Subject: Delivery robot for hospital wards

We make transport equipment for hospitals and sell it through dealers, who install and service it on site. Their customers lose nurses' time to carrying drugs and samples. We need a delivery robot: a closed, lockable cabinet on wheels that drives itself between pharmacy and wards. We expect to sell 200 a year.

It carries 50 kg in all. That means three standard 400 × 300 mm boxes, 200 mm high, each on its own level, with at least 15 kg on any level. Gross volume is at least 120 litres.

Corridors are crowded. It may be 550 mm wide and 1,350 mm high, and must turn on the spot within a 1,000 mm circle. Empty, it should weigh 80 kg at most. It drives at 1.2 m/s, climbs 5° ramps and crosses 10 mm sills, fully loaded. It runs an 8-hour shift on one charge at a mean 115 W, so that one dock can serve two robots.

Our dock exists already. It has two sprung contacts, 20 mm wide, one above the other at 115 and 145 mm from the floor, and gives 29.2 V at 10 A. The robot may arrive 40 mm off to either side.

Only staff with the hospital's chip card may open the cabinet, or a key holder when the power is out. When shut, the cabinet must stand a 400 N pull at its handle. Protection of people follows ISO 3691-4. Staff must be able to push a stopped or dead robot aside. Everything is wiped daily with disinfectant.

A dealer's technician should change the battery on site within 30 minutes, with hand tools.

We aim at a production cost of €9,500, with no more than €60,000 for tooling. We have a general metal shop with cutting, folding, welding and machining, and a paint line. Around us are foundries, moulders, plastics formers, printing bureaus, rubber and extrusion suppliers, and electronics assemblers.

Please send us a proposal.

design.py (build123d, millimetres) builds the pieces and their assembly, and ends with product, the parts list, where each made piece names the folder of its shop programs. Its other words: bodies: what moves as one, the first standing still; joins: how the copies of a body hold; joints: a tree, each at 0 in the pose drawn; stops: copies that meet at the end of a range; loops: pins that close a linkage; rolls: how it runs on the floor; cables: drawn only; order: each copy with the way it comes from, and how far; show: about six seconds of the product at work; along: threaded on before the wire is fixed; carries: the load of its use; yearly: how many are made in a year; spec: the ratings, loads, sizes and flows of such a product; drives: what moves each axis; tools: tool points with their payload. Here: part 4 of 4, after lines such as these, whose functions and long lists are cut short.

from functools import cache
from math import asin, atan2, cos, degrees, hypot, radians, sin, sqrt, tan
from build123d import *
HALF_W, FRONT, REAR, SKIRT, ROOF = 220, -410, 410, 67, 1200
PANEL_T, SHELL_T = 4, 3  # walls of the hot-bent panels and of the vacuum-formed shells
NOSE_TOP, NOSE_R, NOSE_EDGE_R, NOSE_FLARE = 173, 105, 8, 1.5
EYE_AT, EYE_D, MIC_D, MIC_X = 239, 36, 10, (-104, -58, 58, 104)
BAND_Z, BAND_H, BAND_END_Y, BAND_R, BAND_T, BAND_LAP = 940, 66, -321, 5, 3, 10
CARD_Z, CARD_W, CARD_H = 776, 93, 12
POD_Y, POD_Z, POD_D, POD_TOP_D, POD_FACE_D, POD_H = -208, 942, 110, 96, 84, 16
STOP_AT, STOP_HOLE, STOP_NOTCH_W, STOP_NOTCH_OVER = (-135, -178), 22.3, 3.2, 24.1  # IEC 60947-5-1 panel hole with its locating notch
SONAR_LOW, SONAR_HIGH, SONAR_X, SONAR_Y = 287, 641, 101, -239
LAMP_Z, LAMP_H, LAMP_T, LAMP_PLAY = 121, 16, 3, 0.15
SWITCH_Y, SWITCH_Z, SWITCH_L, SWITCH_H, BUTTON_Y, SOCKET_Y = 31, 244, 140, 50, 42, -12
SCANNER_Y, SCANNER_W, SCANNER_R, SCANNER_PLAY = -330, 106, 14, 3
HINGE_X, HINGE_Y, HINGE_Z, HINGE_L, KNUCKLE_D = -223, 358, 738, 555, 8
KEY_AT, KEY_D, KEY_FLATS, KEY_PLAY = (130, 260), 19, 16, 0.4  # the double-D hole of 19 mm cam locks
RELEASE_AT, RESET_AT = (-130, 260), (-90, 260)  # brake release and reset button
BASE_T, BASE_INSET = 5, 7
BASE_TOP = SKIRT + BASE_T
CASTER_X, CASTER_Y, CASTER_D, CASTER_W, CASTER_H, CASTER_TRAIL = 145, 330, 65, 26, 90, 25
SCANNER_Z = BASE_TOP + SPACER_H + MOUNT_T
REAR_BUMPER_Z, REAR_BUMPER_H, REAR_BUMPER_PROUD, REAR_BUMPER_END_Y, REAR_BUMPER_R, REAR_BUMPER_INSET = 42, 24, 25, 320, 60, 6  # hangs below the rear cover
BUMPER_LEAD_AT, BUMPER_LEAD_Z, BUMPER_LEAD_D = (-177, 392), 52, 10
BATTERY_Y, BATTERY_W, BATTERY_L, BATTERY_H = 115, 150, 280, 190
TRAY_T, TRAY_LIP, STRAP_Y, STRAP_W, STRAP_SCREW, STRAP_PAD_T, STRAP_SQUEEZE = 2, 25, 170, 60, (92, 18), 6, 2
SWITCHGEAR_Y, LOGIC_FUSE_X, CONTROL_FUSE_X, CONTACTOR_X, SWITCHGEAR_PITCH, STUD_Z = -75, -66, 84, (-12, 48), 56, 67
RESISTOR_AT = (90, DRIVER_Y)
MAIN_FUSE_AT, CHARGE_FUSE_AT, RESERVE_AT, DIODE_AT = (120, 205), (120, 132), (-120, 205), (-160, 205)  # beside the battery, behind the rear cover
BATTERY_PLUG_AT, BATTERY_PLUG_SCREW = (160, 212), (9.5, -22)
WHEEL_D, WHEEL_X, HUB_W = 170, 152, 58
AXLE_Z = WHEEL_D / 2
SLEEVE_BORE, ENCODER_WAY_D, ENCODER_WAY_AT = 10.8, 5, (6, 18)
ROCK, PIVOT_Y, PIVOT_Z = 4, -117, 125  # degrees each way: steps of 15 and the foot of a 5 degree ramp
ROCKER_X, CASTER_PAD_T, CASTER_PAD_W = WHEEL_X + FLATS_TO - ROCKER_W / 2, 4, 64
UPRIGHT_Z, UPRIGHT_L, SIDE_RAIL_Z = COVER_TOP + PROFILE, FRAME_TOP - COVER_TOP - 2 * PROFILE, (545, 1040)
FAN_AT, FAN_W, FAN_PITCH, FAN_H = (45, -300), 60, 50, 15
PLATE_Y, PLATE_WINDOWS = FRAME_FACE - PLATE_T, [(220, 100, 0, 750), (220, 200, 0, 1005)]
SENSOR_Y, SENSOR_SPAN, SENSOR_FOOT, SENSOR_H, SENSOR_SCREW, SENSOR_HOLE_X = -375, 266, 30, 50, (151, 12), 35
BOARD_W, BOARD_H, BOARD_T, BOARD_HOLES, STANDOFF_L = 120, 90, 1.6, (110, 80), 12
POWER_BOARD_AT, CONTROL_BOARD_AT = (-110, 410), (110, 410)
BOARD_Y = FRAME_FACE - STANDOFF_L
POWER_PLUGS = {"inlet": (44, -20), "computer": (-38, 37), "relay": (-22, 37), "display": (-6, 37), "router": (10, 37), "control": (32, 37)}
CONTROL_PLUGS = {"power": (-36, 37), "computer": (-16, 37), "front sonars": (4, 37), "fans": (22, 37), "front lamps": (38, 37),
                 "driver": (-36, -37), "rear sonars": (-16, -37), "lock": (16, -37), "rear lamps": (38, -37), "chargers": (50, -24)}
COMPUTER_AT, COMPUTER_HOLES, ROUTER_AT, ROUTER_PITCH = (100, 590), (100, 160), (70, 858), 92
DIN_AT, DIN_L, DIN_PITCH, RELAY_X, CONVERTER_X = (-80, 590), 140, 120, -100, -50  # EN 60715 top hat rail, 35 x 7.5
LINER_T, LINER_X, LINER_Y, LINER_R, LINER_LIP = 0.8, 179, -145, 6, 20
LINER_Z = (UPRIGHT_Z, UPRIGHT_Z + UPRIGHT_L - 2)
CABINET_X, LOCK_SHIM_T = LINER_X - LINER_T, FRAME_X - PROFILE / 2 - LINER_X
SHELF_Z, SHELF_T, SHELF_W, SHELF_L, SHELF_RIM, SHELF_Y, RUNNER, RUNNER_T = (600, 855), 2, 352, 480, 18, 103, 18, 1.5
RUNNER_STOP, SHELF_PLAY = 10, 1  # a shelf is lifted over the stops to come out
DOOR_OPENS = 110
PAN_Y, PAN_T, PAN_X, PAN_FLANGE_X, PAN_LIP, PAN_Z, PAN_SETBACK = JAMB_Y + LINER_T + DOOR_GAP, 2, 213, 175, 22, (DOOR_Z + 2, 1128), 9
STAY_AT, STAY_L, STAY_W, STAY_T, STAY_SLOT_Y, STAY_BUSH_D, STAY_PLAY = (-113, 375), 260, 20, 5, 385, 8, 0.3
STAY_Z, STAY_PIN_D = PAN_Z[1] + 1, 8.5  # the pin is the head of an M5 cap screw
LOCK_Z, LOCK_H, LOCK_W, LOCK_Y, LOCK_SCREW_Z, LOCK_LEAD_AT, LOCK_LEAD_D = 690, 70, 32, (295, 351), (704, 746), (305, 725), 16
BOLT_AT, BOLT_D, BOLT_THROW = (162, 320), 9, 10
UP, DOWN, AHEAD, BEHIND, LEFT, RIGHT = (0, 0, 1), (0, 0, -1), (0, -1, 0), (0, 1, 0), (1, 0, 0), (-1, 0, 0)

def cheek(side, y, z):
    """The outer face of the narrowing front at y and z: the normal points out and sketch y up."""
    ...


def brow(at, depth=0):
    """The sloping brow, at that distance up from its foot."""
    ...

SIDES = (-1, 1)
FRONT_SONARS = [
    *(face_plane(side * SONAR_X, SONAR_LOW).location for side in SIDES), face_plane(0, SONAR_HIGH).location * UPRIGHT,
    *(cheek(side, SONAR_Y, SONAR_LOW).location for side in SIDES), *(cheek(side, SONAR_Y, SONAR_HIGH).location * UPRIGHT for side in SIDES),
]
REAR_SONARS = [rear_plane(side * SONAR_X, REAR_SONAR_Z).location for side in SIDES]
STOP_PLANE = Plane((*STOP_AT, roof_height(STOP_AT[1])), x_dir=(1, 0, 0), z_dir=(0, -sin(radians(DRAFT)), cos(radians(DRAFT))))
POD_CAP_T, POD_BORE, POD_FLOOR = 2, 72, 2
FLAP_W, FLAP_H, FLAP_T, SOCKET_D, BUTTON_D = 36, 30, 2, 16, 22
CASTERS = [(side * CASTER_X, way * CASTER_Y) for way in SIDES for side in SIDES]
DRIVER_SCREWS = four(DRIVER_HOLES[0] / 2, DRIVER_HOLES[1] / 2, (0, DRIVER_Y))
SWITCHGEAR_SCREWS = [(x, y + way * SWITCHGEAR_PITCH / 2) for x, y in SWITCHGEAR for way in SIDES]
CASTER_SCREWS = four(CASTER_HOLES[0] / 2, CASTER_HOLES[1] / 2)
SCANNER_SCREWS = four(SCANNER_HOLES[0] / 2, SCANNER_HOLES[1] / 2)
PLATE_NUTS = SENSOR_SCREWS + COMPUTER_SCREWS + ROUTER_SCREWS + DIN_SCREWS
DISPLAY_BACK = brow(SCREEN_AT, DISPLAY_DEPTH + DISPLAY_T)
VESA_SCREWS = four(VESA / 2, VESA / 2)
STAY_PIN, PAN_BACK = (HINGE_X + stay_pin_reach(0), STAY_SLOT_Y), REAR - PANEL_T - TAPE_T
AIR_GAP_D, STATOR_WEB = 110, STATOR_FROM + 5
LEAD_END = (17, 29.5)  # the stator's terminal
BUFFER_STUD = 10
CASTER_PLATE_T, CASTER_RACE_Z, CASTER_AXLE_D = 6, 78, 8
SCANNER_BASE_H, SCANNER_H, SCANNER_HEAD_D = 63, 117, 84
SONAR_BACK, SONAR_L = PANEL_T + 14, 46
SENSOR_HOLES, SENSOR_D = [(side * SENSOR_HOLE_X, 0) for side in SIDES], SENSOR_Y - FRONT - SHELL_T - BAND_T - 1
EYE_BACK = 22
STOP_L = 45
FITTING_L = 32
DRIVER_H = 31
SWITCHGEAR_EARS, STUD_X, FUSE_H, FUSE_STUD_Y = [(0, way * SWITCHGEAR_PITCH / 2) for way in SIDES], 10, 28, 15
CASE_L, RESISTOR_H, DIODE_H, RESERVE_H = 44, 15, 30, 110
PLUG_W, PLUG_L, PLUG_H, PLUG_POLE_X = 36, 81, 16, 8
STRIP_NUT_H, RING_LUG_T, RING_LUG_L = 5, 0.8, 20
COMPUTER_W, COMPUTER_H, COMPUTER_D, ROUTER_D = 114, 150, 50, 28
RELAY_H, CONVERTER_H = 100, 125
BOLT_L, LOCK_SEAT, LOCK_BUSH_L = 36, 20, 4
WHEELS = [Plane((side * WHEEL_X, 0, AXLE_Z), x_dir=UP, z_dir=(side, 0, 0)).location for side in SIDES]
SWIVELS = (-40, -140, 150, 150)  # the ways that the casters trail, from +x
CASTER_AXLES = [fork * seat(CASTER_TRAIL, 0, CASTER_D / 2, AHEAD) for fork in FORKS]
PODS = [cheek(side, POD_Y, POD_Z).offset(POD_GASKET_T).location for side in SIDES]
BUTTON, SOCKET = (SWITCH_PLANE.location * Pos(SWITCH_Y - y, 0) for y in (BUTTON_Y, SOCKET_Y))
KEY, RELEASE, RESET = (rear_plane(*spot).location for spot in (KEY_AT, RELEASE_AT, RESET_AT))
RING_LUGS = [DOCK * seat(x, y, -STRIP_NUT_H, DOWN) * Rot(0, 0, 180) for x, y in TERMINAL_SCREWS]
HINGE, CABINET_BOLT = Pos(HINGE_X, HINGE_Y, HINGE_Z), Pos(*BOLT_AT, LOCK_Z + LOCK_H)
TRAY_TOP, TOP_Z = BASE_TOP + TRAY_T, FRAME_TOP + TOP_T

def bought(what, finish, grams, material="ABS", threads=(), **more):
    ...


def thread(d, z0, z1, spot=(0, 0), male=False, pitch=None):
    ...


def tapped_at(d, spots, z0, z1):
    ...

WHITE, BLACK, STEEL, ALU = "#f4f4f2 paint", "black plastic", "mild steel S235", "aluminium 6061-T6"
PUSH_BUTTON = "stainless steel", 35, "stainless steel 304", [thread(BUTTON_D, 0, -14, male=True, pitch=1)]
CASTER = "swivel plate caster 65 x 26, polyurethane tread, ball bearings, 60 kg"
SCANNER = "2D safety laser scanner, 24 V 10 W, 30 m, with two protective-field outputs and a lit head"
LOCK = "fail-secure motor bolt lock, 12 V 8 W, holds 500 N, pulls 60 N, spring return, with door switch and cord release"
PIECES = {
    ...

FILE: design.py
    "Encoder ring": bought("magnetic encoder ring 52 x 38 x 2", "dark grey paint", 10, STEEL),
    "Tyre": bought("solid rubber tyre 170 x 51 for a 140 rim", "#1a1a1c rubber", 420, "rubber NR"),
    "Cover shim": bought("shim ring 20 x 26, chosen from 0.2 to 0.8 in steps of 0.05", "steel", 0.8, "spring steel"),
    "Hub shim": bought("shim ring 17 x 22, chosen from 0.2 to 0.8 in steps of 0.05", "steel", 0.5, "spring steel"),
    "Axle seal": bought("rubber-covered lip seal 20 x 32 x 5", "black rubber", 4, "rubber NBR"),
    "Axle sleeve": bought("flanged cable sleeve 12 x 10.8 x 45", "white plastic", 1, "PA6"),
    "Axle grommet": bought("oblong cable grommet 18 x 13", "black rubber", 1, "rubber NBR"),
    "Pivot bush": bought("PTFE-lined flanged plain bush 20 x 23 x 11.5", "steel", 11, STEEL),
    "Pivot washer": bought("large washer ISO 7093, 10.5 x 30 x 2.5", "zinc steel", 12, STEEL),
    "Rocker buffer": bought("rubber buffer 25 x 17 with a steel stud M6 x 10", "black rubber", 16, "rubber NR", [thread(6, 0, -BUFFER_STUD, male=True)]),
    "Caster plate": bought(CASTER, "zinc steel", 230, STEEL, tapped_at(6, CASTER_SCREWS, CASTER_H, CASTER_H - CASTER_PLATE_T)),
    "Caster fork": bought(CASTER, "black paint", 190, STEEL),
    "Caster wheel": bought(CASTER, "#c8741e plastic", 110, "PA6"),
    "Bumper": bought("pressure-sensitive safety bumper, normally closed, bent to shape", "#12141c rubber", 330, "rubber EPDM"),
    "Rear bumper": bought("pressure-sensitive foam safety bumper, normally closed, moulded to shape, gives way by 15 after it trips", "#12141c rubber", 350, "rubber EPDM"),
    "Bumper grommet": bought("snap-in cable grommet bushing for a 10 hole", BLACK, 0.5, "PA6"),

    "Battery": bought("LiFePO4 battery pack 25.6 V 40 Ah, with BMS protection, thermistor and a charge gauge on CAN", "#24508c plastic", 9400),
    "Battery plug": bought("two-pole battery connector 50 A, a mated pair", "red plastic", 90, "PC V0"),
    "Main fuse": bought("covered fuse holder with a 40 A 32 V MIDI fuse", BLACK, 45, "PA6-GF30 V0"),
    "Charge fuse": bought("covered fuse holder with a 15 A 32 V blade fuse", BLACK, 40, "PA6-GF30 V0"),
    "Logic fuse": bought("covered fuse holder with a 10 A 32 V blade fuse", BLACK, 40, "PA6-GF30 V0"),
    "Control fuse": bought("covered fuse holder with a 3 A 32 V blade fuse", BLACK, 40, "PA6-GF30 V0"),
    "Contactor": bought("covered DC contactor 50 A with mirror contact, coil 18 to 32 V with suppressor", BLACK, 130, "PA6-GF30 V0"),
    "Precharge resistor": bought("aluminium-clad resistor 47 ohm 25 W", "aluminium", 30, ALU),
    "Charge diode": bought("dual ideal-diode module 60 V 20 A, with an input-live contact for each input", "aluminium", 80, ALU),
    "Reserve pack": bought("NiMH reserve pack 24 V 0.8 Ah, with its own fuse, thermistor and step-up trickle charger for 24 V in", BLACK, 290),
    "Ring lug": bought("insulated ring terminal M4 for 2.5 mm2", "nickel", 1.5, "copper"),
    "Motor driver": bought("dual servo driver 24 V (18 to 36 V), 2 x 15 A, 30 A peak, CAN, with two-channel safe torque off and its own logic supply", "black paint", 430, ALU),
    "Safety relay": bought("programmable two-channel safety relay with speed monitor, 24 V 4 W, outputs 2 A", "#e6c317 plastic", 280, "PA6"),
    "DC converter": bought("DC/DC converter for the top hat rail, 17 to 33 V in, 24 V 120 W out", "aluminium", 510, ALU),
    "DIN rail": bought("top hat rail EN 60715 35 x 7.5, 140 long", "zinc steel", 46, STEEL),
    "Computer": bought("fanless industrial computer 24 V 25 W with IMU", "dark grey paint", 1100, ALU),
    "Router": bought("Wi-Fi and 4G router 12 V 4 W", BLACK, 150),
    "Fan": bought("fan 60 x 15, 12 V 1 W", BLACK, 35, "PBT-GF30"),
    "Fan guard": bought("finger guard 60 x 60", BLACK, 4, "PA6"),
    "Laser scanner": bought(SCANNER, "black paint", 600, ALU, tapped_at(5, SCANNER_SCREWS, 0, 8)),
    "Laser scanner head": bought(SCANNER, "#b3122e plastic", 200, "PC"),
    "Sonar pair": bought("ultrasonic sensor pair 40 kHz, 5 V, RS485", "#85878a plastic", 18),
    "Stereo camera": bought("stereo depth camera, USB 3, 3 W", "#0b0c10 plastic", 260, ALU, tapped_at(4, SENSOR_HOLES, 0, 9)),
    "Card reader": bought("chip and RFID card reader, USB", BLACK, 110, threads=tapped_at(4, SENSOR_HOLES, 0, 9)),
    "Brow camera": bought("camera with four microphones, USB", "#14161f plastic", 70),
    "Touch screen": bought("11.6 inch touch screen 12 V 8 W, VESA 75", "#33363b plastic", 950, ALU, tapped_at(4, VESA_SCREWS, 0, 9)),
    "Speaker": bought("speaker 66 mm, 4 ohm 3 W", BLACK, 45),
    "Front lamp": bought("LED strip 12 V 2 W, 240 long", "white plastic", 8, "PC"),
    "Rear lamp": bought("LED strip 12 V 2 W, 180 long", "white plastic", 6, "PC"),
    "Emergency stop button": bought("emergency stop mushroom button, 22 mm, 40 head, locating lug, two normally closed contacts", "#b0203a plastic", 50, "PA6", [thread(22, 0, -14, male=True, pitch=1)]),
    "Stop nut": bought("panel nut M22 x 1", "nickel", 4, "brass C360", [thread(22, 0, 3, pitch=1)]),
    "Stop seal": bought("flat seal 30 x 22 x 1, notched", "black rubber", 1, "rubber NBR"),
    "Power button": bought("latching stainless push button switch, 22 mm, 32 V 5 A", *PUSH_BUTTON),
    "Brake release switch": bought("latching lit push button switch, 22 mm, three changeover contacts, 32 V 5 A", *PUSH_BUTTON),
    "Reset button": bought("momentary lit push button switch, 22 mm, 24 V", *PUSH_BUTTON),
    "Button nut": bought("panel nut M22 x 1", "nickel", 4, "brass C360", [thread(BUTTON_D, 0, 3, pitch=1)]),
    "Charge socket": bought("charging socket 16 mm, 30 V 10 A, with flap", "#e9e9e7 plastic", 20, "PA6", [thread(SOCKET_D, -FLAP_T, -14, male=True, pitch=1)]),
    "Socket nut": bought("panel nut M16 x 1", "nickel", 3, "brass C360", [thread(SOCKET_D, 0, 3, pitch=1)]),
    "Key release": bought("key cylinder 19 mm, 16 across its flats, with release cord", "chrome", 45, "zinc", [thread(KEY_D, 0, -14, male=True, pitch=1)]),
    "Key nut": bought("panel nut M19 x 1", "nickel", 3, "brass C360", [thread(KEY_D, 0, 3, pitch=1)]),
    "Door lock": bought(LOCK, "stainless steel", 290, "stainless steel 304"),
    "Lock bolt": bought(LOCK, "stainless steel", 25, "stainless steel 304"),
    "Frame hinge leaf": bought("continuous hinge 555 long, fixed leaf", "black paint", 330, STEEL),
    "Door hinge leaf": bought("continuous hinge 555 long, moving leaf", "black paint", 320, STEEL),
    "Hinge pin": bought("hinge pin 4 x 555 with head", "blackened steel", 55, "steel C45"),
    "Door tape": bought("double-sided acrylic foam tape 16 x 1, 350 long", "grey foam", 4, "foam"),
    "Door gasket": bought("self-adhesive silicone lip seal 12 wide, 10 high when free, 8 N/m at 7.5, joined to a frame", "black rubber", 45, "silicone"),
}


# ---------------------------------------------------------------- bodies, joins and order

def copies(name, first, last=None):
    return [f"{name}-{k}" for k in range(first, (last or first) + 1)]


def share(k, names, each=1):
    """The copies of each name that belong to the k-th of several like units."""
    return [copy for name in names.split(", ") for copy in copies(name, (k - 1) * each + 1, k * each)]


def pairs(kind, ones, others):
    return [[one, other, kind] for one, other in zip(ones, others * len(ones) if len(others) == 1 else others)]


HANDS = ((1, "right", -1), (2, "left", 1))
CLIPS_OF = {"right": copies("Panel clip", 1, 2), "left": copies("Panel clip", 3, 6)}
CORNERS = ("front right", "front left", "rear right", "rear left")

BODIES = {"frame": []}
for k, hand, _ in HANDS:
    BODIES[f"{hand} rocker"] = [*share(k, "Rocker, Axle cap, Axle, Axle sleeve, Axle grommet, Wheel stator, Brake body, Encoder head, Cover bearing inner ring, Hub bearing inner ring"),
                                *share(k, "Cover shim, Hub shim, Caster pad, Caster plate"), *share(k, "Pivot bush, Rocker screw, Caster screw", 2), *share(k, "Axle cap screw", 4), *share(k, "Brake screw", 3)]
    BODIES[f"{hand} wheel"] = [*share(k, "Hub, Hub cover, Tyre, Wheel rotor, Brake disc, Encoder ring, Cover bearing outer ring, Hub bearing outer ring, Axle seal"),
                               *share(k, "Hub screw", 6), *share(k, "Brake disc screw", 3)]
for k, corner in enumerate(CORNERS, 1):
    BODIES[f"{corner} fork"], BODIES[f"{corner} caster"] = share(k, "Caster fork"), share(k, "Caster wheel")
BODIES["door"] = [*share(1, "Door pan, Hinge stiffener, Lock stiffener, Door skin, Door pull, Door gasket, Door hinge leaf, Keeper"),
                  *copies("Door nut", 1, 6), *copies("Door screw", 1, 4), *share(1, "Keeper screw, Door tape", 2)]
BODIES["stay"] = share(1, "Door stay, Stay bush, Stay spring, Stay washer, Stay pivot screw, Stay pin screw")
BODIES["bolt"] = ["Lock bolt-1"]

JOINS = [
    *(join for k, hand, _ in HANDS for join in (
        *pairs("press", share(k, "Wheel stator"), share(k, "Axle")),
        *pairs("glue", share(k, "Axle sleeve, Axle grommet"), share(k, "Axle")),
        *pairs("press", share(k, "Cover bearing outer ring, Axle seal"), share(k, "Hub cover")),
        *pairs("press", share(k, "Hub bearing outer ring"), share(k, "Hub")),
        *pairs("glue", share(k, "Wheel rotor, Encoder ring, Tyre"), share(k, "Hub")),
        *pairs("glue", share(k, "Encoder head"), share(k, "Wheel stator")),
        *pairs("press", share(k, "Pivot bush", 2), share(k, "Rocker")),
        *pairs("press", share(k, "Screen nut", 2), share(k, "Screen bracket")),
        *pairs("glue", share(k, "Speaker, Pod cap, Pod gasket"), share(k, "Pod ring")),
        *pairs("glue", share(k, "Front lamp, Rear lamp"), share(k, "Front lens, Rear lens")),
        *pairs("press", share(k, "Chin nut", 2), share(k, "Chin arm")),
        *pairs("press", share(k, "Tab nut, Front panel nut"), [f"{hand.title()} panel tab-1"]),
        *pairs("glue", [*share(k, "Panel lug", 2), *share(k, "Panel pad", 4), *share(k, "Lap strip"), *CLIPS_OF[hand]], [f"{hand.title()} panel-1"]),
    )),
    ["Bumper-1", "Bumper carrier-1", "glue"], ["Strap pad-1", "Battery strap-1", "glue"],
    ["Rear bumper-1", "Rear bumper band-1", "glue"], ["Rear bumper band-1", "Rear bumper carrier-1", "weld"], ["Bumper grommet-1", "Base plate-1", "snap"],
    # lugs, brackets and inserts are bonded to the shells with an elastic methacrylate, sensors and lenses with a silicone that can be cut free
    *pairs("glue", copies("Front lens", 1, 2), ["Nose-1"]),
    *pairs("glue", copies("Chin arm", 1, 2), ["Chin-1"]),
    *pairs("glue", [*copies("Sonar pair", 1, 7), *share(1, "Vent insert, Shell bracket", 2), "Head seal-1"], ["Front panel-1"]),
    *pairs("glue", [*share(1, "Sensor band, Card insert, Screen gasket, Brow camera, Stop washer, Roof seal"), *copies("Shell bracket", 3, 6), *copies("Screen bracket", 1, 2)], ["Head-1"]),
    ["Switch plate-1", "Right panel-1", "glue"],
    *pairs("glue", [*copies("Panel lug", 5, 8), *copies("Sonar pair", 8, 9), *copies("Rear lens", 1, 2)], ["Rear cover-1"]),
    *pairs("glue", copies("Roof boss", 1, 4), ["Roof-1"]),
    *pairs("glue", [*copies("Door tape", 1, 2), "Door gasket-1"], ["Door pan-1"]), *pairs("glue", [*copies("Door tape", 1, 2), "Door pull-1"], ["Door skin-1"]),
    *pairs("press", copies("Bracket nut", 1, 6), copies("Shell bracket", 1, 6)),
    *pairs("press", copies("Door nut", 1, 6), ["Hinge stiffener-1"] * 4 + ["Lock stiffener-1"] * 2),
    *pairs("press", copies("Beam nut", 1, 2), ["Caster beam-1"]),
    *pairs("press", [*copies("Board standoff", 1, 8), *copies("Plate nut", 1, len(PLATE_NUTS))], ["Electronics plate-1"]),
    *pairs("snap", [*copies("Trunk grommet", 1, 2), "Lock grommet-1"], ["Deck-1"]),
    *pairs("snap", copies("Liner plug", 1, 10), ["Liner-1"]),
    ["Lock shim-1", "Left liner side-1", "glue"], *pairs("snap", ["Safety relay-1", "DC converter-1"], ["DIN rail-1"]),
    ["Hinge pin-1", "Frame hinge leaf-1", "press"],  # its maker crimps the last knuckle on the pin
    # the liner's corners are TIG welded; runners and stiffeners are spot welded
    *pairs("weld", ["Hinge stiffener-1", "Lock stiffener-1"], ["Door pan-1"]),
    *pairs("weld", ["Right liner side-1", "Left liner side-1"], ["Liner-1"]),
    *pairs("weld", copies("Shelf runner", 1, 4), ["Right liner side-1", "Left liner side-1"] * 2),
    *pairs("rests", ["Shelf-1", "Shelf-1", "Shelf-2", "Shelf-2"], copies("Shelf runner", 1, 4)),
]


def put(names, way=None, travel=30, **more):
    return {"put": [names] if isinstance(names, str) else names, **({"from": [round(v, 4) for v in way], "travel": travel} if way else {}), **more}


def group(name, steps, way, travel, **more):
    """Built aside, then put in as one."""
    return [{"group": name, "steps": steps}, put("@" + name, way, travel, **more)]


def dock_contact(k):
    """The terminal screw is tightened on its strip before that goes into the block."""
    return {"group": f"dock contact {k}", "steps": [put(f"Dock strip-{k}"), put(f"Strip screw-{k}", BEHIND, 40), put(f"Strip nut-{6 + k}", AHEAD)]}


def wheel_unit(k, hand, side):
    """The rocker goes in from above with its post, the wheel from below."""
    out, inward = (side, 0, 0), (-side, 0, 0)
    rocker = group(f"{hand} rocker unit", [
        put(share(k, "Rocker")), put(f"Pivot bush-{2 * k - 1}", out), put(f"Pivot bush-{2 * k}", inward), put(share(k, "Pivot sleeve"), out, 45),
        put(share(k, "Pivot post"), out), put(share(k, "Pivot washer"), inward), put(share(k, "Pivot screw"), inward, 70),
    ], UP, 130)
    wheel = group(f"{hand} wheel unit", [
        put(share(k, "Axle")), put(share(k, "Axle sleeve"), inward, 70), put(share(k, "Axle grommet"), UP),
        *group(f"{hand} stator", [put(share(k, "Wheel stator")), put(share(k, "Brake body"), inward, 40), put(share(k, "Brake screw", 3), out), put(share(k, "Encoder head"), out)], out, 60),
        put(share(k, "Cover shim"), inward, 70),
        *group(f"{hand} cover", [put(share(k, "Hub cover")), put(share(k, "Cover bearing inner ring, Cover bearing outer ring"), out), put(share(k, "Axle seal"), inward),
                                 put(share(k, "Brake disc"), out), put(share(k, "Brake disc screw", 3), inward)], inward, 70),
        put(share(k, "Hub shim"), out),
        *group(f"{hand} hub", [put(share(k, "Hub")), put(share(k, "Hub bearing inner ring, Hub bearing outer ring"), inward, 60), put(share(k, "Tyre"), inward, 60),
                               put(share(k, "Encoder ring"), inward, 50), put(share(k, "Wheel rotor"), inward, 50)], out, 60),
        put(share(k, "Hub screw", 6), inward),
    ], DOWN, 120)
    return [*rocker, put(share(k, "Post foot screw", 2), DOWN), *wheel, put(share(k, "Axle cap"), DOWN), put(share(k, "Axle cap screw", 4), DOWN, 40)]


def upright(k, nuts):
    return group(f"upright {k}", [put(f"Upright-{k}"), *(put(run, UP, UPRIGHT_L) for run in nuts)], UP, 30)


def lamp(end, k, side, way):
    return group(f"{end.lower()} lamp {k}", [put(share(k, f"{end} lens")), put(share(k, f"{end} lamp"), (-side, -way, 0))], (side, way, 0), 30)


def shell_bracket(k):
    inside = -cheek(-1 if k % 2 else 1, 0, 0).z_dir
    return group(f"bracket {k}", [put(f"Shell bracket-{k}"), put(f"Bracket nut-{k}", AHEAD, 10)], inside, 30)


def screen_bracket(k):
    return group(f"screen bracket {k}", [put(f"Screen bracket-{k}"), put(share(k, "Screen nut", 2), BROW_OUT, 10)], -cheek(-1 if k % 2 else 1, 0, 0).z_dir, 30)


def tab(k, hand, side):
    steps = [put(f"{hand.title()} panel tab-1"), put(f"Tab nut-{k}", DOWN, 10), put(f"Front panel nut-{k}", -cheek(side, 0, 0).z_dir, 10)]
    return group(f"{hand} tab", steps, (side, 0, 0), 50) + [put(f"Tab screw-{k}", UP)]


def pod(k, side):
    out = cheek(side, POD_Y, POD_Z).z_dir
    return [*group(f"pod {k}", [put(share(k, "Pod ring")), put(share(k, "Speaker"), out), put(share(k, "Pod cap"), out), put(share(k, "Pod gasket"), -out)], out, 30),
            put(share(k, "Pod screw", 3), -out)]


def sensor(k, name):
    return group(name.lower(), [put(f"Sensor bracket-{k}"), put(f"{name}-1", AHEAD), put(share(k, "Sensor screw", 2), BEHIND)], AHEAD, 60) + [put(share(k, "Sensor bracket screw", 4), AHEAD)]


BROW_OUT, ROOF_OUT, OUT_THE_BACK = brow(0).z_dir, STOP_PLANE.z_dir, [0, 600, 0]
OVER_THE_LIP = [[0, 0, TRAY_LIP + 1], OUT_THE_BACK]  # the battery is changed this way, with rear cover and dock off

ORDER = [
    put("Base plate-1"),
    put(copies("Wheel guard", 1, 2), UP), put(copies("Guard screw", 1, 4), UP), put(copies("Rocker buffer", 1, 4), UP),
    *(step for hand in HANDS for step in wheel_unit(*hand)),
    *group("rear beam", [put("Caster beam-1"), put(copies("Beam nut", 1, 2), DOWN)], UP, 30), put(copies("Beam screw", 1, 4), UP),
    put(copies("Caster pad", 1, 2), DOWN, 60), *(put(share(k, "Caster plate, Caster fork, Caster wheel"), DOWN, 60) for k in range(1, 5)),
    put(copies("Rocker screw", 1, 4), UP, 40), put(copies("Caster screw", 1, 12), UP),
    *group("bumper", [put("Bumper carrier-1"), put("Bumper-1", AHEAD, 200)], DOWN, 25, path=[[0, 0, -0.5], [0, -220, 0]]), put(copies("Bumper screw", 1, 4), DOWN),
    {"group": "rear bumper", "steps": [put("Rear bumper carrier-1"), put("Rear bumper band-1", DOWN), put("Rear bumper-1", BEHIND, 130)]},
    put("@rear bumper", path=[[0, 0, -0.5], [0, 220, 0]]), put(copies("Bumper screw", 5, 8), DOWN), put("Bumper grommet-1", UP),
    put([*share(1, "Motor driver, Battery plug, Main fuse, Charge fuse, Logic fuse, Control fuse, Precharge resistor, Charge diode, Reserve pack"), *copies("Contactor", 1, 2)], UP, 250),
    put([*copies("Switchgear screw", 1, len(DRIVER_SCREWS + SWITCHGEAR_SCREWS)), *copies("Battery plug screw", 1, 2)], UP),
    put(copies("Scanner spacer", 1, 4), UP),
    *group("scanner", [put(["Laser scanner-1", "Laser scanner head-1"]), put("Scanner mount-1", DOWN), put(copies("Scanner screw", 1, 4), DOWN)], UP, 40), put(copies("Mount screw", 1, 4), UP),
    put(copies("Post", 1, 4), UP, 200), put(copies("Post foot screw", 5, 8), DOWN),
    put(share(1, "Nose post, Nose bracket", 2), UP), put(copies("Nose post screw", 1, 2), DOWN), put(copies("Nose bracket screw", 1, 4), UP),
    *group("upper frame", [
        put("Deck-1"), put([*copies("Trunk grommet", 1, 2), "Lock grommet-1"], UP), put(copies("Fan", 1, 2), UP), put(copies("Fan guard", 1, 2), UP), put(copies("Fan screw", 1, 4), UP),
        put(copies("Cross rail", 1, 3), UP),
        *upright(1, [copies("Slot nut", 1, 3)]), *upright(2, [copies("Slot nut", 4, 6)]), *upright(3, [copies("Slot nut", 7, 12)]), *upright(4, [copies("Slot nut", 13, 16), copies("Slot nut", 17, 18)]),
        put(copies("Upright screw", 1, 4), DOWN, 65),
        put(copies("Side rail", 1, 2), RIGHT, 40), put(copies("Side rail", 3, 4), LEFT, 40), put(copies("Rail screw", 1, 4), AHEAD, 60), put(copies("Rail screw", 5, 8), BEHIND, 60),
        put(copies("Cross rail", 4, 5), UP), put("Top plate-1", UP), put(copies("Upright screw", 5, 8), UP, 65),
        put("Door stay-1", BEHIND, 60), put("Friction washer-1", BEHIND), *(put(name, UP) for name in ("Stay bush-1", "Friction washer-2", "Stay spring-1", "Stay washer-1", "Stay pivot screw-1")),
    ], UP, 60),
    put(copies("Post rail screw", 1, 2), path=[[0, 0, 60], OUT_THE_BACK]), put(copies("Post deck screw", 1, 4), UP, 60),
    put("Battery tray-1", path=OVER_THE_LIP), put("Battery-1", path=OVER_THE_LIP),
    {"group": "strap", "steps": [put("Battery strap-1"), put("Strap pad-1", DOWN, 210)]}, put("@strap", path=OVER_THE_LIP), put(copies("Strap screw", 1, 4), path=[[0, 0, 40], OUT_THE_BACK]),
    *group("dock", [dock_contact(1), dock_contact(2), put("Dock block-1"), put("@dock contact 1", BEHIND, 40), put("@dock contact 2", BEHIND, 40),
                    put(copies("Strip screw", 3, 4), BEHIND, 40), put(copies("Strip nut", 1, 4), AHEAD),
                    put(copies("Ring lug", 1, 2), AHEAD), put(copies("Strip nut", 5, 6), AHEAD), put("Dock bracket-1", AHEAD), put(copies("Dock block screw", 1, 2), AHEAD)], BEHIND, 100),
    put(copies("Dock bracket screw", 1, 2), UP),
    {"group": "nose", "steps": [put("Nose-1"), *(step for k, _, side in HANDS for step in lamp("Front", k, side, -1))]},
    put("@nose", path=[[0, 0, SCANNER_Z + SCANNER_H - NOSE_TOP + SHELL_T + 1], [0, -320, 0]]), put(copies("Nose screw", 1, 4), UP),
    *(step for hand in HANDS for step in tab(*hand)),
    *group("chin", [put("Chin-1"), *(step for k, _, _ in HANDS for step in group(f"chin arm {k}", [put(share(k, "Chin arm")), put(share(k, "Chin nut", 2), DOWN, 10)], UP, 30))], AHEAD, 300),
    put(copies("Chin screw", 1, 4), UP),
    *group("electronics", [
        put("Electronics plate-1"), put([*copies("Board standoff", 1, 8), *copies("Plate nut", 1, len(PLATE_NUTS))], BEHIND),
        put(["Power board-1", "Control board-1"], AHEAD), put(copies("Board screw", 1, 8), AHEAD),
        put(["Computer-1", "Router-1", "DIN rail-1"], AHEAD), put([*copies("Computer screw", 1, 6), *copies("DIN rail screw", 1, 2)], AHEAD), put(["Safety relay-1", "DC converter-1"], AHEAD),
        *sensor(1, "Card reader"), *sensor(2, "Stereo camera"),
    ], AHEAD, 280, path=[[0, -30, 0], [0, 0, 30], [0, -280, 0]]),
    put(copies("Plate screw", 1, 6), AHEAD),
    # liner and lock are wired while the sides are open, and the rear cover while the front is
    *group("liner", [
        put("Liner-1"),
        *(step for k, hand, side in HANDS for step in group(f"{hand} liner side", [put(f"{hand.title()} liner side-1"), put([f"Shelf runner-{k}", f"Shelf runner-{k + 2}"], (-side, 0, 0))], (side, 0, 0), 40)),
        put("Lock shim-1", LEFT),
    ], BEHIND, 580),
    put(["Door lock-1", "Lock bolt-1"], path=[[-10, 0, 0], [0, 130, 0]]), put(copies("Lock screw", 1, 2), RIGHT, 45),
    *group("right side", [put("Right panel-1"), put([*copies("Panel lug", 1, 2), *copies("Panel pad", 1, 4), *CLIPS_OF["right"], "Lap strip-1", "Switch plate-1"], LEFT),
                          put(["Power button-1", "Charge socket-1"], RIGHT, 40), put(["Button nut-1", "Socket nut-1"], LEFT, 40)], RIGHT, 60),
    *group("left side", [put("Left panel-1"), put([*copies("Panel lug", 3, 4), *copies("Panel pad", 5, 8), *CLIPS_OF["left"], "Lap strip-2"], RIGHT)], LEFT, 60),
    put(copies("Lug screw", 1, 4), DOWN), put(copies("Jamb screw", 1, 6), BEHIND),
    *group("rear cover", [
        put("Rear cover-1"), put("Panel lug-5", LEFT), put("Panel lug-6", RIGHT), put([*copies("Panel lug", 7, 8), *copies("Sonar pair", 8, 9)], AHEAD),
        *(step for k, _, side in HANDS for step in lamp("Rear", k, side, 1)),
        put(share(1, "Key release, Brake release switch, Reset button"), BEHIND, 40), put(["Key nut-1", *copies("Button nut", 2, 3)], AHEAD, 40),
    ], BEHIND, 150),
    *(put(f"Lug screw-{4 + k}", path=[[0, 0, -12], [side * 60, 0, 0]]) for k, _, side in HANDS), put(copies("Lug screw", 7, 8), UP),
    *group("front panel", [
        put("Front panel-1"), *(put(f"Sonar pair-{k}", -Plane(place).z_dir) for k, place in enumerate(FRONT_SONARS, 1)),
        *(put(f"Vent insert-{k}", -cheek(side, 0, 0).z_dir) for k, _, side in HANDS), *shell_bracket(1), *shell_bracket(2), put("Head seal-1", UP),
    ], AHEAD, 320),
    *(put(f"Front panel screw-{k}", cheek(side, 0, 0).z_dir) for k, _, side in HANDS),
    *group("head", [
        put("Head-1"), put("Sensor band-1", BEHIND, 320), put("Card insert-1", BEHIND), put(["Screen gasket-1", "Brow camera-1"], -BROW_OUT), *screen_bracket(1), *screen_bracket(2),
        *group("screen", [put("Screen bar-1"), put("Touch screen-1", BROW_OUT), put(copies("Display screw", 1, 4), -BROW_OUT)], -BROW_OUT, 300), put(copies("Screen bar screw", 1, 4), -BROW_OUT),
        *(step for k, _, side in HANDS for step in pod(k, side)), *(step for k in range(3, 7) for step in shell_bracket(k)),
        put("Stop washer-1", -ROOF_OUT), put("Stop seal-1", ROOF_OUT), put("Emergency stop button-1", ROOF_OUT, 60), put("Stop nut-1", -ROOF_OUT, 60), put("Roof seal-1", BEHIND),
    ], AHEAD, 320),
    put(copies("Shell screw", 1, 6), path=[OUT_THE_BACK]),
    *group("roof", [put("Roof-1"), put(copies("Roof boss", 1, 4), DOWN, 70)], UP, 80), put(copies("Roof screw", 1, 4), path=[[0, 0, -60], OUT_THE_BACK]),
    put(copies("Liner plug", 1, 6), path=[OUT_THE_BACK]), put(copies("Liner plug", 7, 10), path=[[0, 0, -20], OUT_THE_BACK]),
    put("Frame hinge leaf-1", BEHIND, 70), put(copies("Hinge screw", 1, 4), BEHIND),
    put(copies("Shelf", 1, 2), path=[[0, 0, RUNNER_STOP + 2], OUT_THE_BACK]),
    *group("door pan", [
        put("Door pan-1"),
        *group("hinge stiffener", [put("Hinge stiffener-1"), put(copies("Door nut", 1, 4), BEHIND)], RIGHT, 100),
        *group("lock stiffener", [put("Lock stiffener-1"), put(copies("Door nut", 5, 6), BEHIND)], LEFT, 100),
        put(["Door hinge leaf-1", "Keeper-1"], AHEAD), put([*copies("Door screw", 1, 4), *copies("Keeper screw", 1, 2)], AHEAD), put("Door gasket-1", AHEAD, 70),
    ], BEHIND, 120, aside={"Lock bolt-1": [0, 0, -BOLT_THROW]}),
    put("Hinge pin-1", UP, HINGE_L + 10),
    put("Stay pin screw-1", DOWN, 50),
    put(copies("Door tape", 1, 2), BEHIND), *group("door skin", [put("Door skin-1"), put("Door pull-1", AHEAD, 40)], BEHIND, 70),
]


# ---------------------------------------------------------------- motion

def hinge(name, on, at, axis, **more):
    return {"name": name, "type": "hinge", "on": on, "moves": name, "at": list(at), "axis": list(axis), **more}


JOINTS = [
    *(joint for _, hand, side in HANDS for joint in (
        hinge(f"{hand} rocker", "frame", (side * ROCKER_X, PIVOT_Y, PIVOT_Z), LEFT, range=[-ROCK, ROCK], holds_by="load"),
        hinge(f"{hand} wheel", f"{hand} rocker", (side * (WHEEL_X + HUB_W / 2), 0, AXLE_Z), LEFT))),
    *(joint for corner, on, (x, y), axle in zip(CORNERS, ("right rocker", "left rocker", "frame", "frame"), CASTERS, CASTER_AXLES) for joint in (
        hinge(f"{corner} fork", on, (x, y, CASTER_RACE_Z), UP), hinge(f"{corner} caster", f"{corner} fork", axle.position, Plane(axle).z_dir))),
    {"name": "bolt", "type": "slide", "on": "frame", "moves": "bolt", "at": [*BOLT_AT, LOCK_Z + LOCK_H], "axis": DOWN, "range": [0, BOLT_THROW]},
    # the bolt holds the door when it is shut, the friction of the stay's pivot when it is open
    hinge("door", "frame", HINGE.position, UP, range=[0, DOOR_OPENS], after={"bolt": BOLT_THROW}, holds_by=["Lock bolt-1", "Keeper-1"]),
    hinge("stay", "frame", (*STAY_AT, STAY_Z), UP, holds_by=["Friction washer-1", "Door stay-1"]),
]
TRAILING = {f"{corner} fork": (270 - angle) % 360 - 180 for corner, angle in zip(CORNERS, SWIVELS)}


# ---------------------------------------------------------------- cables

def cable(d, finish, *stops, moving=None):
    """Straight runs through the stops, with bends of 3.2 diameters. moving: a body, and how many of the stops move with it."""
    points, through = [Vector(stop) for stop in stops], []
    for k, here in enumerate(points):
        body = moving[0] if moving and k < moving[1] else "frame"
        ways = [(b - a).normalized() for a, b in zip(points[max(k - 1, 0):], points[max(k - 1, 0) + 1:k + 2])]
        reach = 3.2 * d * tan(radians(ways[0].get_angle(ways[-1])) / 2)
        for way, sign in zip(ways, (-1, 1)):
            through.append([body, [round(v, 2) for v in here + way * sign * reach], [round(v, 3) for v in way]])
    return {"d": d, "finish": finish, "through": through}


def power_plug(name, lane):
    """The plug on the power board, and the point in front of it at y = lane."""
    x, z = (a + b for a, b in zip(POWER_BOARD_AT, POWER_PLUGS[name]))
    return (x, BOARD_Y - BOARD_T, z), (x, lane, z)


def control_plug(name, lane):
    """The point in front of the plug on the control board, and the plug."""
    x, z = (a + b for a, b in zip(CONTROL_BOARD_AT, CONTROL_PLUGS[name]))
    return (x, lane, z), (x, BOARD_Y - BOARD_T, z)


def rise(name, x, y, z):
    """Up through the left grommet from height z to a plug of the control board."""
    return (x, y, z), (x, y, control_plug(name, y)[0][2]), *control_plug(name, y)


def point(place, x, y, z):
    return tuple((place * Pos(x, y, z)).position)


def sonar_end(k, way):
    return point((FRONT_SONARS + REAR_SONARS)[k - 1], way * SONAR_L / 2, 0, -11)


def sonar_back(k, x=0, out=0):
    return point((FRONT_SONARS + REAR_SONARS)[k - 1], x, 0, -SONAR_BACK - out)


def in_wheel(side, up, y, z):
    """A point of a wheel: above its axis, at the product's y, and along the axle."""
    return side * (WHEEL_X + z), y, AXLE_Z + up


def through_axle(side, y):
    """From the stator's terminal, through the slot and along the bore."""
    return in_wheel(side, LEAD_END[0], y, LEAD_END[1]), in_wheel(side, 0, y, 16.8), (side * 85, y, AXLE_Z), (side * 85, y, 150)


def on_release(x, z, y):
    """The point at y in front of a terminal of the brake release switch, and that terminal."""
    return (RELEASE_AT[0] + x, y, RELEASE_AT[1] + z), (RELEASE_AT[0] + x, REAR - FITTING_L, RELEASE_AT[1] + z)


RED, DARK, GREY, YELLOW, BLUE = "red rubber", "black rubber", "grey rubber", "yellow rubber", "blue rubber"
BATTERY_FRONT, BATTERY_BACK, BATTERY_TOP = BATTERY_Y - BATTERY_L / 2, BATTERY_Y + BATTERY_L / 2, TRAY_TOP + BATTERY_H
STUD_TOP, FUSE_TOP, DRIVER_TOP = BASE_TOP + STUD_Z, BASE_TOP + FUSE_H, BASE_TOP + DRIVER_H
(MAIN_IN, MAIN_OUT), (DRIVE_IN, DRIVE_OUT) = ([(x + side * STUD_X, SWITCHGEAR_Y) for side in SIDES] for x in CONTACTOR_X)
(FUSE_IN, FUSE_OUT), (CHARGE_OUT, CHARGE_IN), (LOGIC_IN, LOGIC_OUT), (CONTROL_IN, CONTROL_OUT) = (
    [(x, y + way * FUSE_STUD_Y) for way in (1, -1)] for x, y in (MAIN_FUSE_AT, CHARGE_FUSE_AT, (LOGIC_FUSE_X, SWITCHGEAR_Y), (CONTROL_FUSE_X, SWITCHGEAR_Y)))
PLUS_X, MINUS_X, PLUG_Z = BATTERY_PLUG_AT[0] - PLUG_POLE_X, BATTERY_PLUG_AT[0] + PLUG_POLE_X, BASE_TOP + PLUG_H / 2
PLUG_FRONT, PLUG_BACK = (BATTERY_PLUG_AT[1] + way * PLUG_L / 2 for way in SIDES)
STUD_SIDE, DIODE_TOP, DIODE_BACK, RESISTOR_TOP = STUD_TOP - 6, BASE_TOP + DIODE_H, DIODE_AT[1] + CASE_L / 2, BASE_TOP + RESISTOR_H
COMPUTER_FACE, COMPUTER_TOP, COMPUTER_FOOT = PLATE_Y - COMPUTER_D, COMPUTER_AT[1] + COMPUTER_H / 2, COMPUTER_AT[1] - COMPUTER_H / 2
RELAY_TOP, RELAY_FOOT, CONVERTER_FOOT = DIN_AT[1] + RELAY_H / 2, DIN_AT[1] - RELAY_H / 2, DIN_AT[1] - CONVERTER_H / 2
LUG_ENDS, LAMP_BACK = [point(lug, RING_LUG_L, 0, RING_LUG_T / 2) for lug in RING_LUGS], LAMP_T + 2

# Rails
#   battery, 22 to 29.2 V: its plug, the 40 A fuse, the main contactor; 6 mm2 wire, 4 mm2 for the links to the small fuses
#     control, 3 A fuse ahead of the main contactor: power button, that contactor's coil, minus
#     drive rail, 30 A peak: drive contactor, dual servo driver. 47 ohm across the contactor charge the driver before it closes (0.6 A at most)
#     logic, 10 A fuse at the tap, 1.25 mm2: the DC converter
#     charging, 29.2 V 10 A, 15 A fuse at the main fuse's stud: dock strips and socket, each through its own ideal diode, so that neither is ever live from within
#   24 V, 5 A from the DC converter, 6.3 A fuse on the power board: computer, two 12 V converters, and the safety relay,
#     which feeds the scanner, the driver's logic, the drive contactor's coil, both brakes and the reserve pack's trickle charger
#   12 V, 1 A from the first converter: screen and router
#   12 V, 1.6 A from the second: control board, whose switches work lock, lamps and fans
#   5 V, 0.2 A from the control board: the sonars, on one RS485 bus; USB feeds cameras and card reader, the computer's amplifier the speakers
#   CAN: computer, control board, driver, and the battery's gauge. The diode module tells the control board which charger is on; with one in the socket it won't drive.
# Each wheel has three leads, threaded before their plugs are crimped on: phases 3 x 1.5 mm2 (PTFE) and Hall sensors with encoder 8 x 0.08 mm2 to the driver, brake 2 x 0.25 mm2.
# Stop circuit: roof button, both bumpers and the scanner's field, 0.7 m at 1.2 m/s, go into the safety relay on two channels each. It has the driver slow down at 2 m/s2, and after
#   0.6 s at most takes its torque off on two channels, drops both brakes by outputs of its own, and opens the drive contactor, whose mirror contact it checks.
#   It reads the encoders through the driver, and allows 0.1 m/s backward and on the spot, and only away from a bumper that is pressed.
#   The rear bumper's lead joins the relay's cable at the brake release switch's plug.
#   The roof button needs the reset button. The brake release switch feeds the brakes from the reserve pack, for 45 minutes whatever the battery's state, and holds the torque off.
#   The pack has three leads: plus, minus, and its charger's 24 V, which comes in the relay's cable and is looped through at that switch's plug.
# A run that is not a single pole of the battery circuit is a sheathed cable with all its cores; its plugs and its ties to posts and rails are left out
CABLES = [
    # battery circuit
    *(cable(6, colour, (x, BATTERY_BACK, z), (x, 276, z), (pole, 276, z), (pole, 276, PLUG_Z), (pole, PLUG_BACK, PLUG_Z)) for colour, x, z, pole in ((RED, 50, 200, PLUS_X), (DARK, 30, 215, MINUS_X))),
    cable(6, RED, (PLUS_X, PLUG_FRONT, PLUG_Z), (PLUS_X, 150, PLUG_Z), (PLUS_X, 150, 135), (*FUSE_IN, 135), (*FUSE_IN, FUSE_TOP)),
    cable(6, RED, (*FUSE_OUT, FUSE_TOP), (*FUSE_OUT, 190), (FUSE_OUT[0], SWITCHGEAR_Y, 190), (*MAIN_IN, 190), (*MAIN_IN, STUD_TOP)),
    cable(6, RED, (*MAIN_OUT, STUD_TOP), (*MAIN_OUT, 165), (*DRIVE_IN, 165), (*DRIVE_IN, STUD_TOP)),
    cable(6, RED, (*DRIVE_OUT, STUD_TOP), (*DRIVE_OUT, 165), (15, -140, 165), (15, -140, DRIVER_TOP)),
    cable(6, DARK, (MINUS_X, PLUG_FRONT, PLUG_Z), (MINUS_X, 150, PLUG_Z), (MINUS_X, 150, 215), (110, 150, 215), (110, -95, 215), (-15, -140, 215), (-15, -140, DRIVER_TOP)),
    *(cable(4, RED, (x, y - 3, STUD_SIDE), (x, turn, STUD_SIDE), (RESISTOR_AT[0], end, STUD_SIDE), (RESISTOR_AT[0], end, RESISTOR_TOP)) for (x, y), turn, end in ((DRIVE_IN, -175, -196), (DRIVE_OUT, -105, -160))),
    cable(4, RED, (MAIN_OUT[0], SWITCHGEAR_Y - 3, STUD_SIDE), (MAIN_OUT[0], -104, STUD_SIDE), (-40, -104, STUD_SIDE), (*LOGIC_IN, STUD_SIDE), (*LOGIC_IN, FUSE_TOP)),
    cable(3, RED, (*LOGIC_OUT, FUSE_TOP), (*LOGIC_OUT, 250), (-36, -186, 250), (-36, -186, 400), (-44, -190, 460), (-44, -190, CONVERTER_FOOT)),
    cable(3, DARK, (-25, -150, DRIVER_TOP), (-25, -150, 200), (-31, -183, 240), (-31, -183, 400), (-38, -176, 460), (-38, -176, CONVERTER_FOOT)),
    cable(4, RED, (MAIN_IN[0], SWITCHGEAR_Y + 3, STUD_SIDE), (MAIN_IN[0], -46, STUD_SIDE), (60, -46, STUD_SIDE), (*CONTROL_IN, STUD_SIDE), (*CONTROL_IN, FUSE_TOP)),
    cable(3, RED, (*CONTROL_OUT, FUSE_TOP), (*CONTROL_OUT, SWITCH_Z + 8), (-152, -60, SWITCH_Z + 8), (-152, BUTTON_Y, SWITCH_Z + 8), point(BUTTON, 0, 8, -FITTING_L)),
    cable(3, DARK, (CONTACTOR_X[0], SWITCHGEAR_Y - 20, 116), (CONTACTOR_X[0], -108, 116), (-7, -140, 116), (-7, -140, DRIVER_TOP)),
    cable(3, GREY, point(BUTTON, 0, 0, -FITTING_L), (-160, BUTTON_Y, SWITCH_Z), (-160, -36, SWITCH_Z), (CONTACTOR_X[0], -36, SWITCH_Z), (CONTACTOR_X[0], -36, 110), (CONTACTOR_X[0], SWITCHGEAR_Y + 20, 110)),
    cable(4, GREY, (10, BATTERY_BACK, 235), (10, 275, 235), (10, 275, 304), (10, -100, 304), (-62, -215, 200), (-62, -215, DRIVER_TOP)),
    # charging
    cable(6, DARK, point(SOCKET, 0, 0, -FITTING_L), (-167, SOCKET_Y, SWITCH_Z), (-167, 30, 205), (-171, 192, 205), (-171, 192, DIODE_TOP)),
    *(cable(4, colour, end, (-95, *end[1:]), (-95, 320, end[2]), (x, 270, 90), (x, DIODE_BACK, 90)) for colour, end, x in zip((DARK, RED), LUG_ENDS, (-148, -172))),
    cable(4, RED, (-149, 192, DIODE_TOP), (-149, 192, 240), (-115, CHARGE_IN[1], 288), (95, CHARGE_IN[1], 288), (95, CHARGE_IN[1], 165), (*CHARGE_IN, 140), (*CHARGE_IN, FUSE_TOP)),
    cable(4, RED, (CHARGE_OUT[0], CHARGE_OUT[1] + 2.5, FUSE_TOP - 5), (FUSE_OUT[0], FUSE_OUT[1] - 2.5, FUSE_TOP - 5)),
    cable(4, DARK, (-160, 192, DIODE_TOP), (-160, 192, 220), (-112, 140, 220), (-112, -95, 220), (-35, -140, 200), (-35, -140, DRIVER_TOP)),
    cable(3, GREY, (-160, 215, DIODE_TOP), (-160, 215, 296), (-135, 150, 296), (-135, -85, 296), (21, -135, 296), (21, -186, 296), (21, -186, 395), (60, -196, 395), *control_plug("chargers", -196)),
    # wheels
    *(lead for _, hand, side in HANDS for lead in (
        cable(6, DARK, *through_axle(side, -2.1), (side * 88, -25, 272), (side * 70, -110, 272), (side * 48, -145, 190), (side * 48, -145, DRIVER_TOP), moving=(f"{hand} rocker", 4)),
        cable(4, GREY, *through_axle(side, 3.1), (side * 88, -18, 281), (side * 72, -117, 281), (side * 58, -155, 190), (side * 58, -155, DRIVER_TOP), moving=(f"{hand} rocker", 4)),
        cable(3, YELLOW, in_wheel(side, 22, 1.2, 23), in_wheel(side, 14, 1.2, 23), in_wheel(side, 3.4, 1.2, 15.2), in_wheel(side, 3.4, 1.2, -56), (side * 96, 1.2, 150),
              (side * 102, 40, 275), (side * 102, 300, 275), *on_release(side * 6, -4, 330 + side * 12), moving=(f"{hand} rocker", 5)),
        cable(2, GREY, *(point(WHEELS[side > 0], *spot) for spot in ((*ENCODER_WAY_AT, STATOR_WEB), (*ENCODER_WAY_AT, LEAD_END[1]), (LEAD_END[0], 7, LEAD_END[1] + 1.5))), moving=(f"{hand} rocker", 3)))),
    # stop circuit
    cable(4, YELLOW, (BASE_INSET - 1 - HALF_W, -254, 79), (-100, -254, 79), (-80, -235, 115), (-22, -207, 115), (-22, -207, 370), (-90, -245, 440), (-90, -245, RELAY_FOOT)),
    cable(4, YELLOW, point(STOP_PLANE.location, 0, 0, -STOP_L), (STOP_AT[0], -177, 1100), (-145, -185, 1000), (-145, -185, 730), (-110, -215, 680), (-110, -215, RELAY_TOP)),
    cable(5, YELLOW, (-27, SCANNER_Y + SCANNER_W / 2, 140), (-27, -198, 140), (-27, -198, 380), (-84, -238, 450), (-84, -238, RELAY_FOOT)),
    cable(5, YELLOW, (-50, -200, DRIVER_TOP), (-50, -200, 170), (-33, -205, 230), (-33, -205, 360), (-100, -258, 430), (-100, -258, RELAY_FOOT)),
    cable(4, YELLOW, (-82, -214, RELAY_FOOT), (-82, -214, 455), (-19, -194, 395), (-19, -194, 200), (CONTACTOR_X[1], -115, 180), (CONTACTOR_X[1], -115, 110), (CONTACTOR_X[1], SWITCHGEAR_Y - 20, 110)),
    cable(5, YELLOW, (-114, -252, RELAY_FOOT), (-114, -252, 420), (-38, -195, 360), (-38, -195, 300), (-75, -150, 300), (-75, -100, 307), (-120, -60, 307), (-120, 270, 307), *on_release(0, 6, 345)),
    cable(3, YELLOW, (RESET_AT[0], REAR - FITTING_L, RESET_AT[1]), (RESET_AT[0], 358, RESET_AT[1]), *on_release(7, 2, 358)),
    cable(3, YELLOW, (BUMPER_LEAD_AT[0], REAR - REAR_BUMPER_INSET, BUMPER_LEAD_Z), (*BUMPER_LEAD_AT, BUMPER_LEAD_Z), (*BUMPER_LEAD_AT, 190), (-165, 350, RELEASE_AT[1] + 3), *on_release(-8, 3, 350)),
    *(cable(2, colour, (RESERVE_AT[0] + 2 * x, RESERVE_AT[1], BASE_TOP + RESERVE_H), (RESERVE_AT[0] + 2 * x, RESERVE_AT[1], RELEASE_AT[1] + z), *on_release(x, z, 280))
      for colour, x, z in ((RED, -2, -8), (DARK, 2, -8), (YELLOW, 0, -5))),
    cable(4, YELLOW, (-90, -200, RELAY_TOP), (-90, -200, 690), (50, -200, 690), (50, -200, COMPUTER_TOP)),
    # power board
    cable(5, RED, (-58, -190, CONVERTER_FOOT), (-58, -190, 470), *power_plug("inlet", -190)[::-1]),
    cable(4, RED, *power_plug("computer", -203), (-148, -203, 482), (130, -203, 482), (130, -203, COMPUTER_FOOT)),
    cable(4, RED, *power_plug("relay", -188), (-132, -188, 495), (-112, -188, 520), (-112, -188, RELAY_FOOT)),
    cable(4, RED, *power_plug("display", -222), (-116, -222, 512), (-8, -222, 512), (-8, -222, 980), point(DISPLAY_BACK.location, -8, 0, -50), point(DISPLAY_BACK.location, -8, 0, 0)),
    cable(4, RED, *power_plug("router", -231), (-100, -231, 475), (5, -231, 475), (5, -231, 845), (45, -231, 845), (45, PLATE_Y - ROUTER_D, 845)),
    cable(4, RED, *power_plug("control", -184), *control_plug("power", -184)),
    # computer
    cable(6, BLUE, (0, SCANNER_Y + SCANNER_W / 2, 140), (0, -240, 140), (19, -195, 140), (19, -195, 535), (COMPUTER_AT[0] - COMPUTER_W / 2, -195, 535)),
    cable(4, GREY, (94, -190, COMPUTER_FOOT), *control_plug("computer", -190)),
    cable(4, DARK, (55, COMPUTER_FACE, 650), (55, -335, 650), (55, -335, CARD_Z), (0, -335, CARD_Z), (0, SENSOR_Y, CARD_Z)),
    cable(5, DARK, (70, COMPUTER_FACE, 650), (70, -325, 650), (70, -325, BAND_Z), (0, -325, BAND_Z), (0, SENSOR_Y, BAND_Z)),
    cable(6, DARK, (85, COMPUTER_FACE, 650), (85, -250, 650), (85, -250, 950), point(DISPLAY_BACK.location, 6, 0, -70), point(DISPLAY_BACK.location, 6, 0, 0)),
    cable(5, BLUE, (100, COMPUTER_FACE, 650), (100, -235, 650), (100, -235, 870), (100, PLATE_Y - ROUTER_D, 870)),
    cable(4, DARK, point(brow(EYE_AT).location, 80, 0, -EYE_BACK), point(brow(EYE_AT).location, 80, 0, -EYE_BACK - 28), (80, -213, 720), (80, -198, 690), (80, -198, COMPUTER_TOP)),
    cable(4, GREY, point(PODS[1], 0, 0, POD_FLOOR), point(PODS[1], 0, 0, -45), (165, -203, 720), (145, -195, 690), (145, -195, COMPUTER_TOP)),
    cable(4, GREY, point(PODS[0], 0, 0, POD_FLOOR), point(PODS[0], 0, 0, -45), (-165, -203, 715), (62, -195, 715), (62, -195, COMPUTER_TOP)),
    # control board
    cable(4, GREY, (55, -212, DRIVER_TOP), (55, -212, 170), *rise("driver", 28, -184, 215)),
    cable(4, GREY, (CABINET_X + LOCK_BUSH_L, LOCK_LEAD_AT[0] - 3, LOCK_LEAD_AT[1]), (200, 302, LOCK_LEAD_AT[1]), (200, 302, 650), (213, 275, 590), (213, 275, 500), (194, 167, 420), (194, 167, 280),
          (172, 135, 280), (172, -86, 289), (39, -86, 289), *rise("lock", 39, -196, 280)),
    cable(3, DARK, point(KEY, 0, 0, -FITTING_L), (KEY_AT[0], 330, KEY_AT[1]), (160, 225, KEY_AT[1]), (194, 173, KEY_AT[1]), (194, 173, 415), (213, 283, 500), (213, 283, 590), (200, 308, 650),
          (200, 308, LOCK_LEAD_AT[1]), (CABINET_X + LOCK_BUSH_L, LOCK_LEAD_AT[0] + 3, LOCK_LEAD_AT[1])),
    cable(3, GREY, sonar_end(8, -1), sonar_end(9, 1)),
    cable(3, GREY, sonar_back(9), sonar_back(9, out=40), (170, 330, 296), (176, -80, 296), (35, -80, 296), *rise("rear sonars", 35, -189, 296)),
    cable(4, GREY, (-120, REAR - LAMP_BACK, LAMP_Z), (-120, 383, LAMP_Z), (-120, 383, 180), (120, 383, 180), (120, 383, LAMP_Z), (120, REAR - LAMP_BACK, LAMP_Z)),
    cable(4, GREY, (HALF_W - LAMP_BACK, 325, LAMP_Z), (190, 325, LAMP_Z), (190, 325, 268), (167, 290, 268), (167, -90, 262), (44, -90, 262), (44, -165, 268), *rise("rear lamps", 34, -203, 268)),
    cable(4, GREY, (-104, FRONT + LAMP_BACK, LAMP_Z), (-104, -382, LAMP_Z), (-86, -362, 95), (86, -362, 95), (104, -382, LAMP_Z), (104, FRONT + LAMP_BACK, LAMP_Z)),
    cable(4, GREY, (HALF_W - LAMP_BACK, -256, LAMP_Z), (190, -256, LAMP_Z), (160, -250, 150), (90, -250, 150), (26, -208, 150), (26, -208, 420), (148, -208, 420), *control_plug("front lamps", -208)),
    cable(3, GREY, sonar_end(4, 1), (-183, -360, SONAR_LOW), (-152, FRONT + 11, SONAR_LOW), sonar_end(1, -1)),
    cable(3, GREY, sonar_end(1, 1), sonar_end(2, -1)),
    cable(3, GREY, sonar_end(5, -1), (183, -360, SONAR_LOW), (152, FRONT + 11, SONAR_LOW), sonar_end(2, 1)),
    cable(3, GREY, sonar_back(2, -15), sonar_back(2, -15, 40), (38, -240, SONAR_LOW), (28, -195, SONAR_LOW), (28, -195, 465), (0, -290, 465), (0, FRONT + 11, 465), sonar_end(3, -1)),
    cable(3, GREY, sonar_back(6, 10), sonar_back(6, 10, 30), (-160, -355, SONAR_HIGH + 10), sonar_back(3, 10, 37), sonar_back(3, 10)),
    cable(3, GREY, sonar_back(3, -10), sonar_back(3, -10, 37), (160, -355, SONAR_HIGH - 10), sonar_back(7, -10, 30), sonar_back(7, -10)),
    cable(3, GREY, sonar_end(7, -1), (*sonar_end(7, -1)[:2], 500), *control_plug("front sonars", -225)),
    cable(4, GREY, (FAN_W / 2 - FAN_AT[0], -280, 328), (FAN_AT[0] - FAN_W / 2, -280, 328)),
    cable(4, GREY, (FAN_AT[0] + FAN_W / 2, -285, 328), (132, -285, 328), *control_plug("fans", -285)),
]

product = {
    "name": "Hospital delivery cabinet robot",
    "yearly": 200,
    "pieces": PIECES,
    "bodies": BODIES,
    "joins": JOINS,
    "joints": JOINTS,
    "stops": [
        *(stop for k, hand, _ in HANDS for stop in (
            {"joint": f"{hand} rocker", "at": ROCK, "between": [f"Rocker-{k}", f"Rocker buffer-{2 * k - 1}"]},
            {"joint": f"{hand} rocker", "at": -ROCK, "between": [f"Rocker-{k}", f"Rocker buffer-{2 * k}"]})),
        {"joint": "door", "at": 0, "between": ["Door gasket-1", "Liner-1"]},
        {"joint": "door", "at": DOOR_OPENS, "between": ["Stay pin screw-1", "Door pan-1"]},
        *({"joint": "bolt", "at": end, "between": ["Lock bolt-1", "Door lock-1"]} for end in (0, BOLT_THROW)),
    ],
    "loops": [{"between": ["door", "stay"], "type": "slot", "at": [*STAY_PIN, PAN_Z[1] - PAN_T / 2], "axis": UP, "along": LEFT}],
    "drives": [
        *({"joint": f"{hand} wheel", "by": share(k, "Wheel stator, Wheel rotor"), "rated": 8, "peak": 20, "speed": 810, "brake": True} for k, hand, _ in HANDS),
        {"joint": "bolt", "by": ["Door lock-1", "Lock bolt-1"], "rated": 60, "peak": 90, "speed": 25},
    ],
    "rolls": {"along": AHEAD, "wheels": [[f"{hand} wheel", f"Tyre-{k}"] for k, hand, _ in HANDS] + [[f"{corner} caster", f"Caster wheel-{k}"] for k, corner in enumerate(CORNERS, 1)]},
    "tools": [{"on": "Liner-1", "at": [0, SHELF_Y, LINER_Z[0] + LINER_T], "payload_kg": 50}],
    "carries": [{"on": ["Shelf-1"], "newtons": 150}, {"on": ["Shelf-2"], "newtons": 150}, {"on": ["Liner-1"], "newtons": 200}],
    "cables": CABLES,
    "order": ORDER,
    "show": [
        {"light": True, "seconds": 0.2},
        {"move": TRAILING, "seconds": 0.5},
        {"move": {"roll": 700}, "seconds": 2},
        {"move": {"bolt": BOLT_THROW}, "seconds": 0.4},
        {"move": {"door": DOOR_OPENS}, "seconds": 1.5},
        {"move": {"door": 0}, "seconds": 1.2},
        {"move": {"bolt": 0}, "seconds": 0.3},
    ],
    # It draws 150 W on the move and 80 W standing with its brakes on, each for half of the shift: 920 of the battery's 1,024 Wh.
    "spec": {"size": [470, 858, 1218], "grams": 80000, "volts": 25.6, "watts": 115, "run_hours": 8},  # over pods, both bumpers and stop button
}
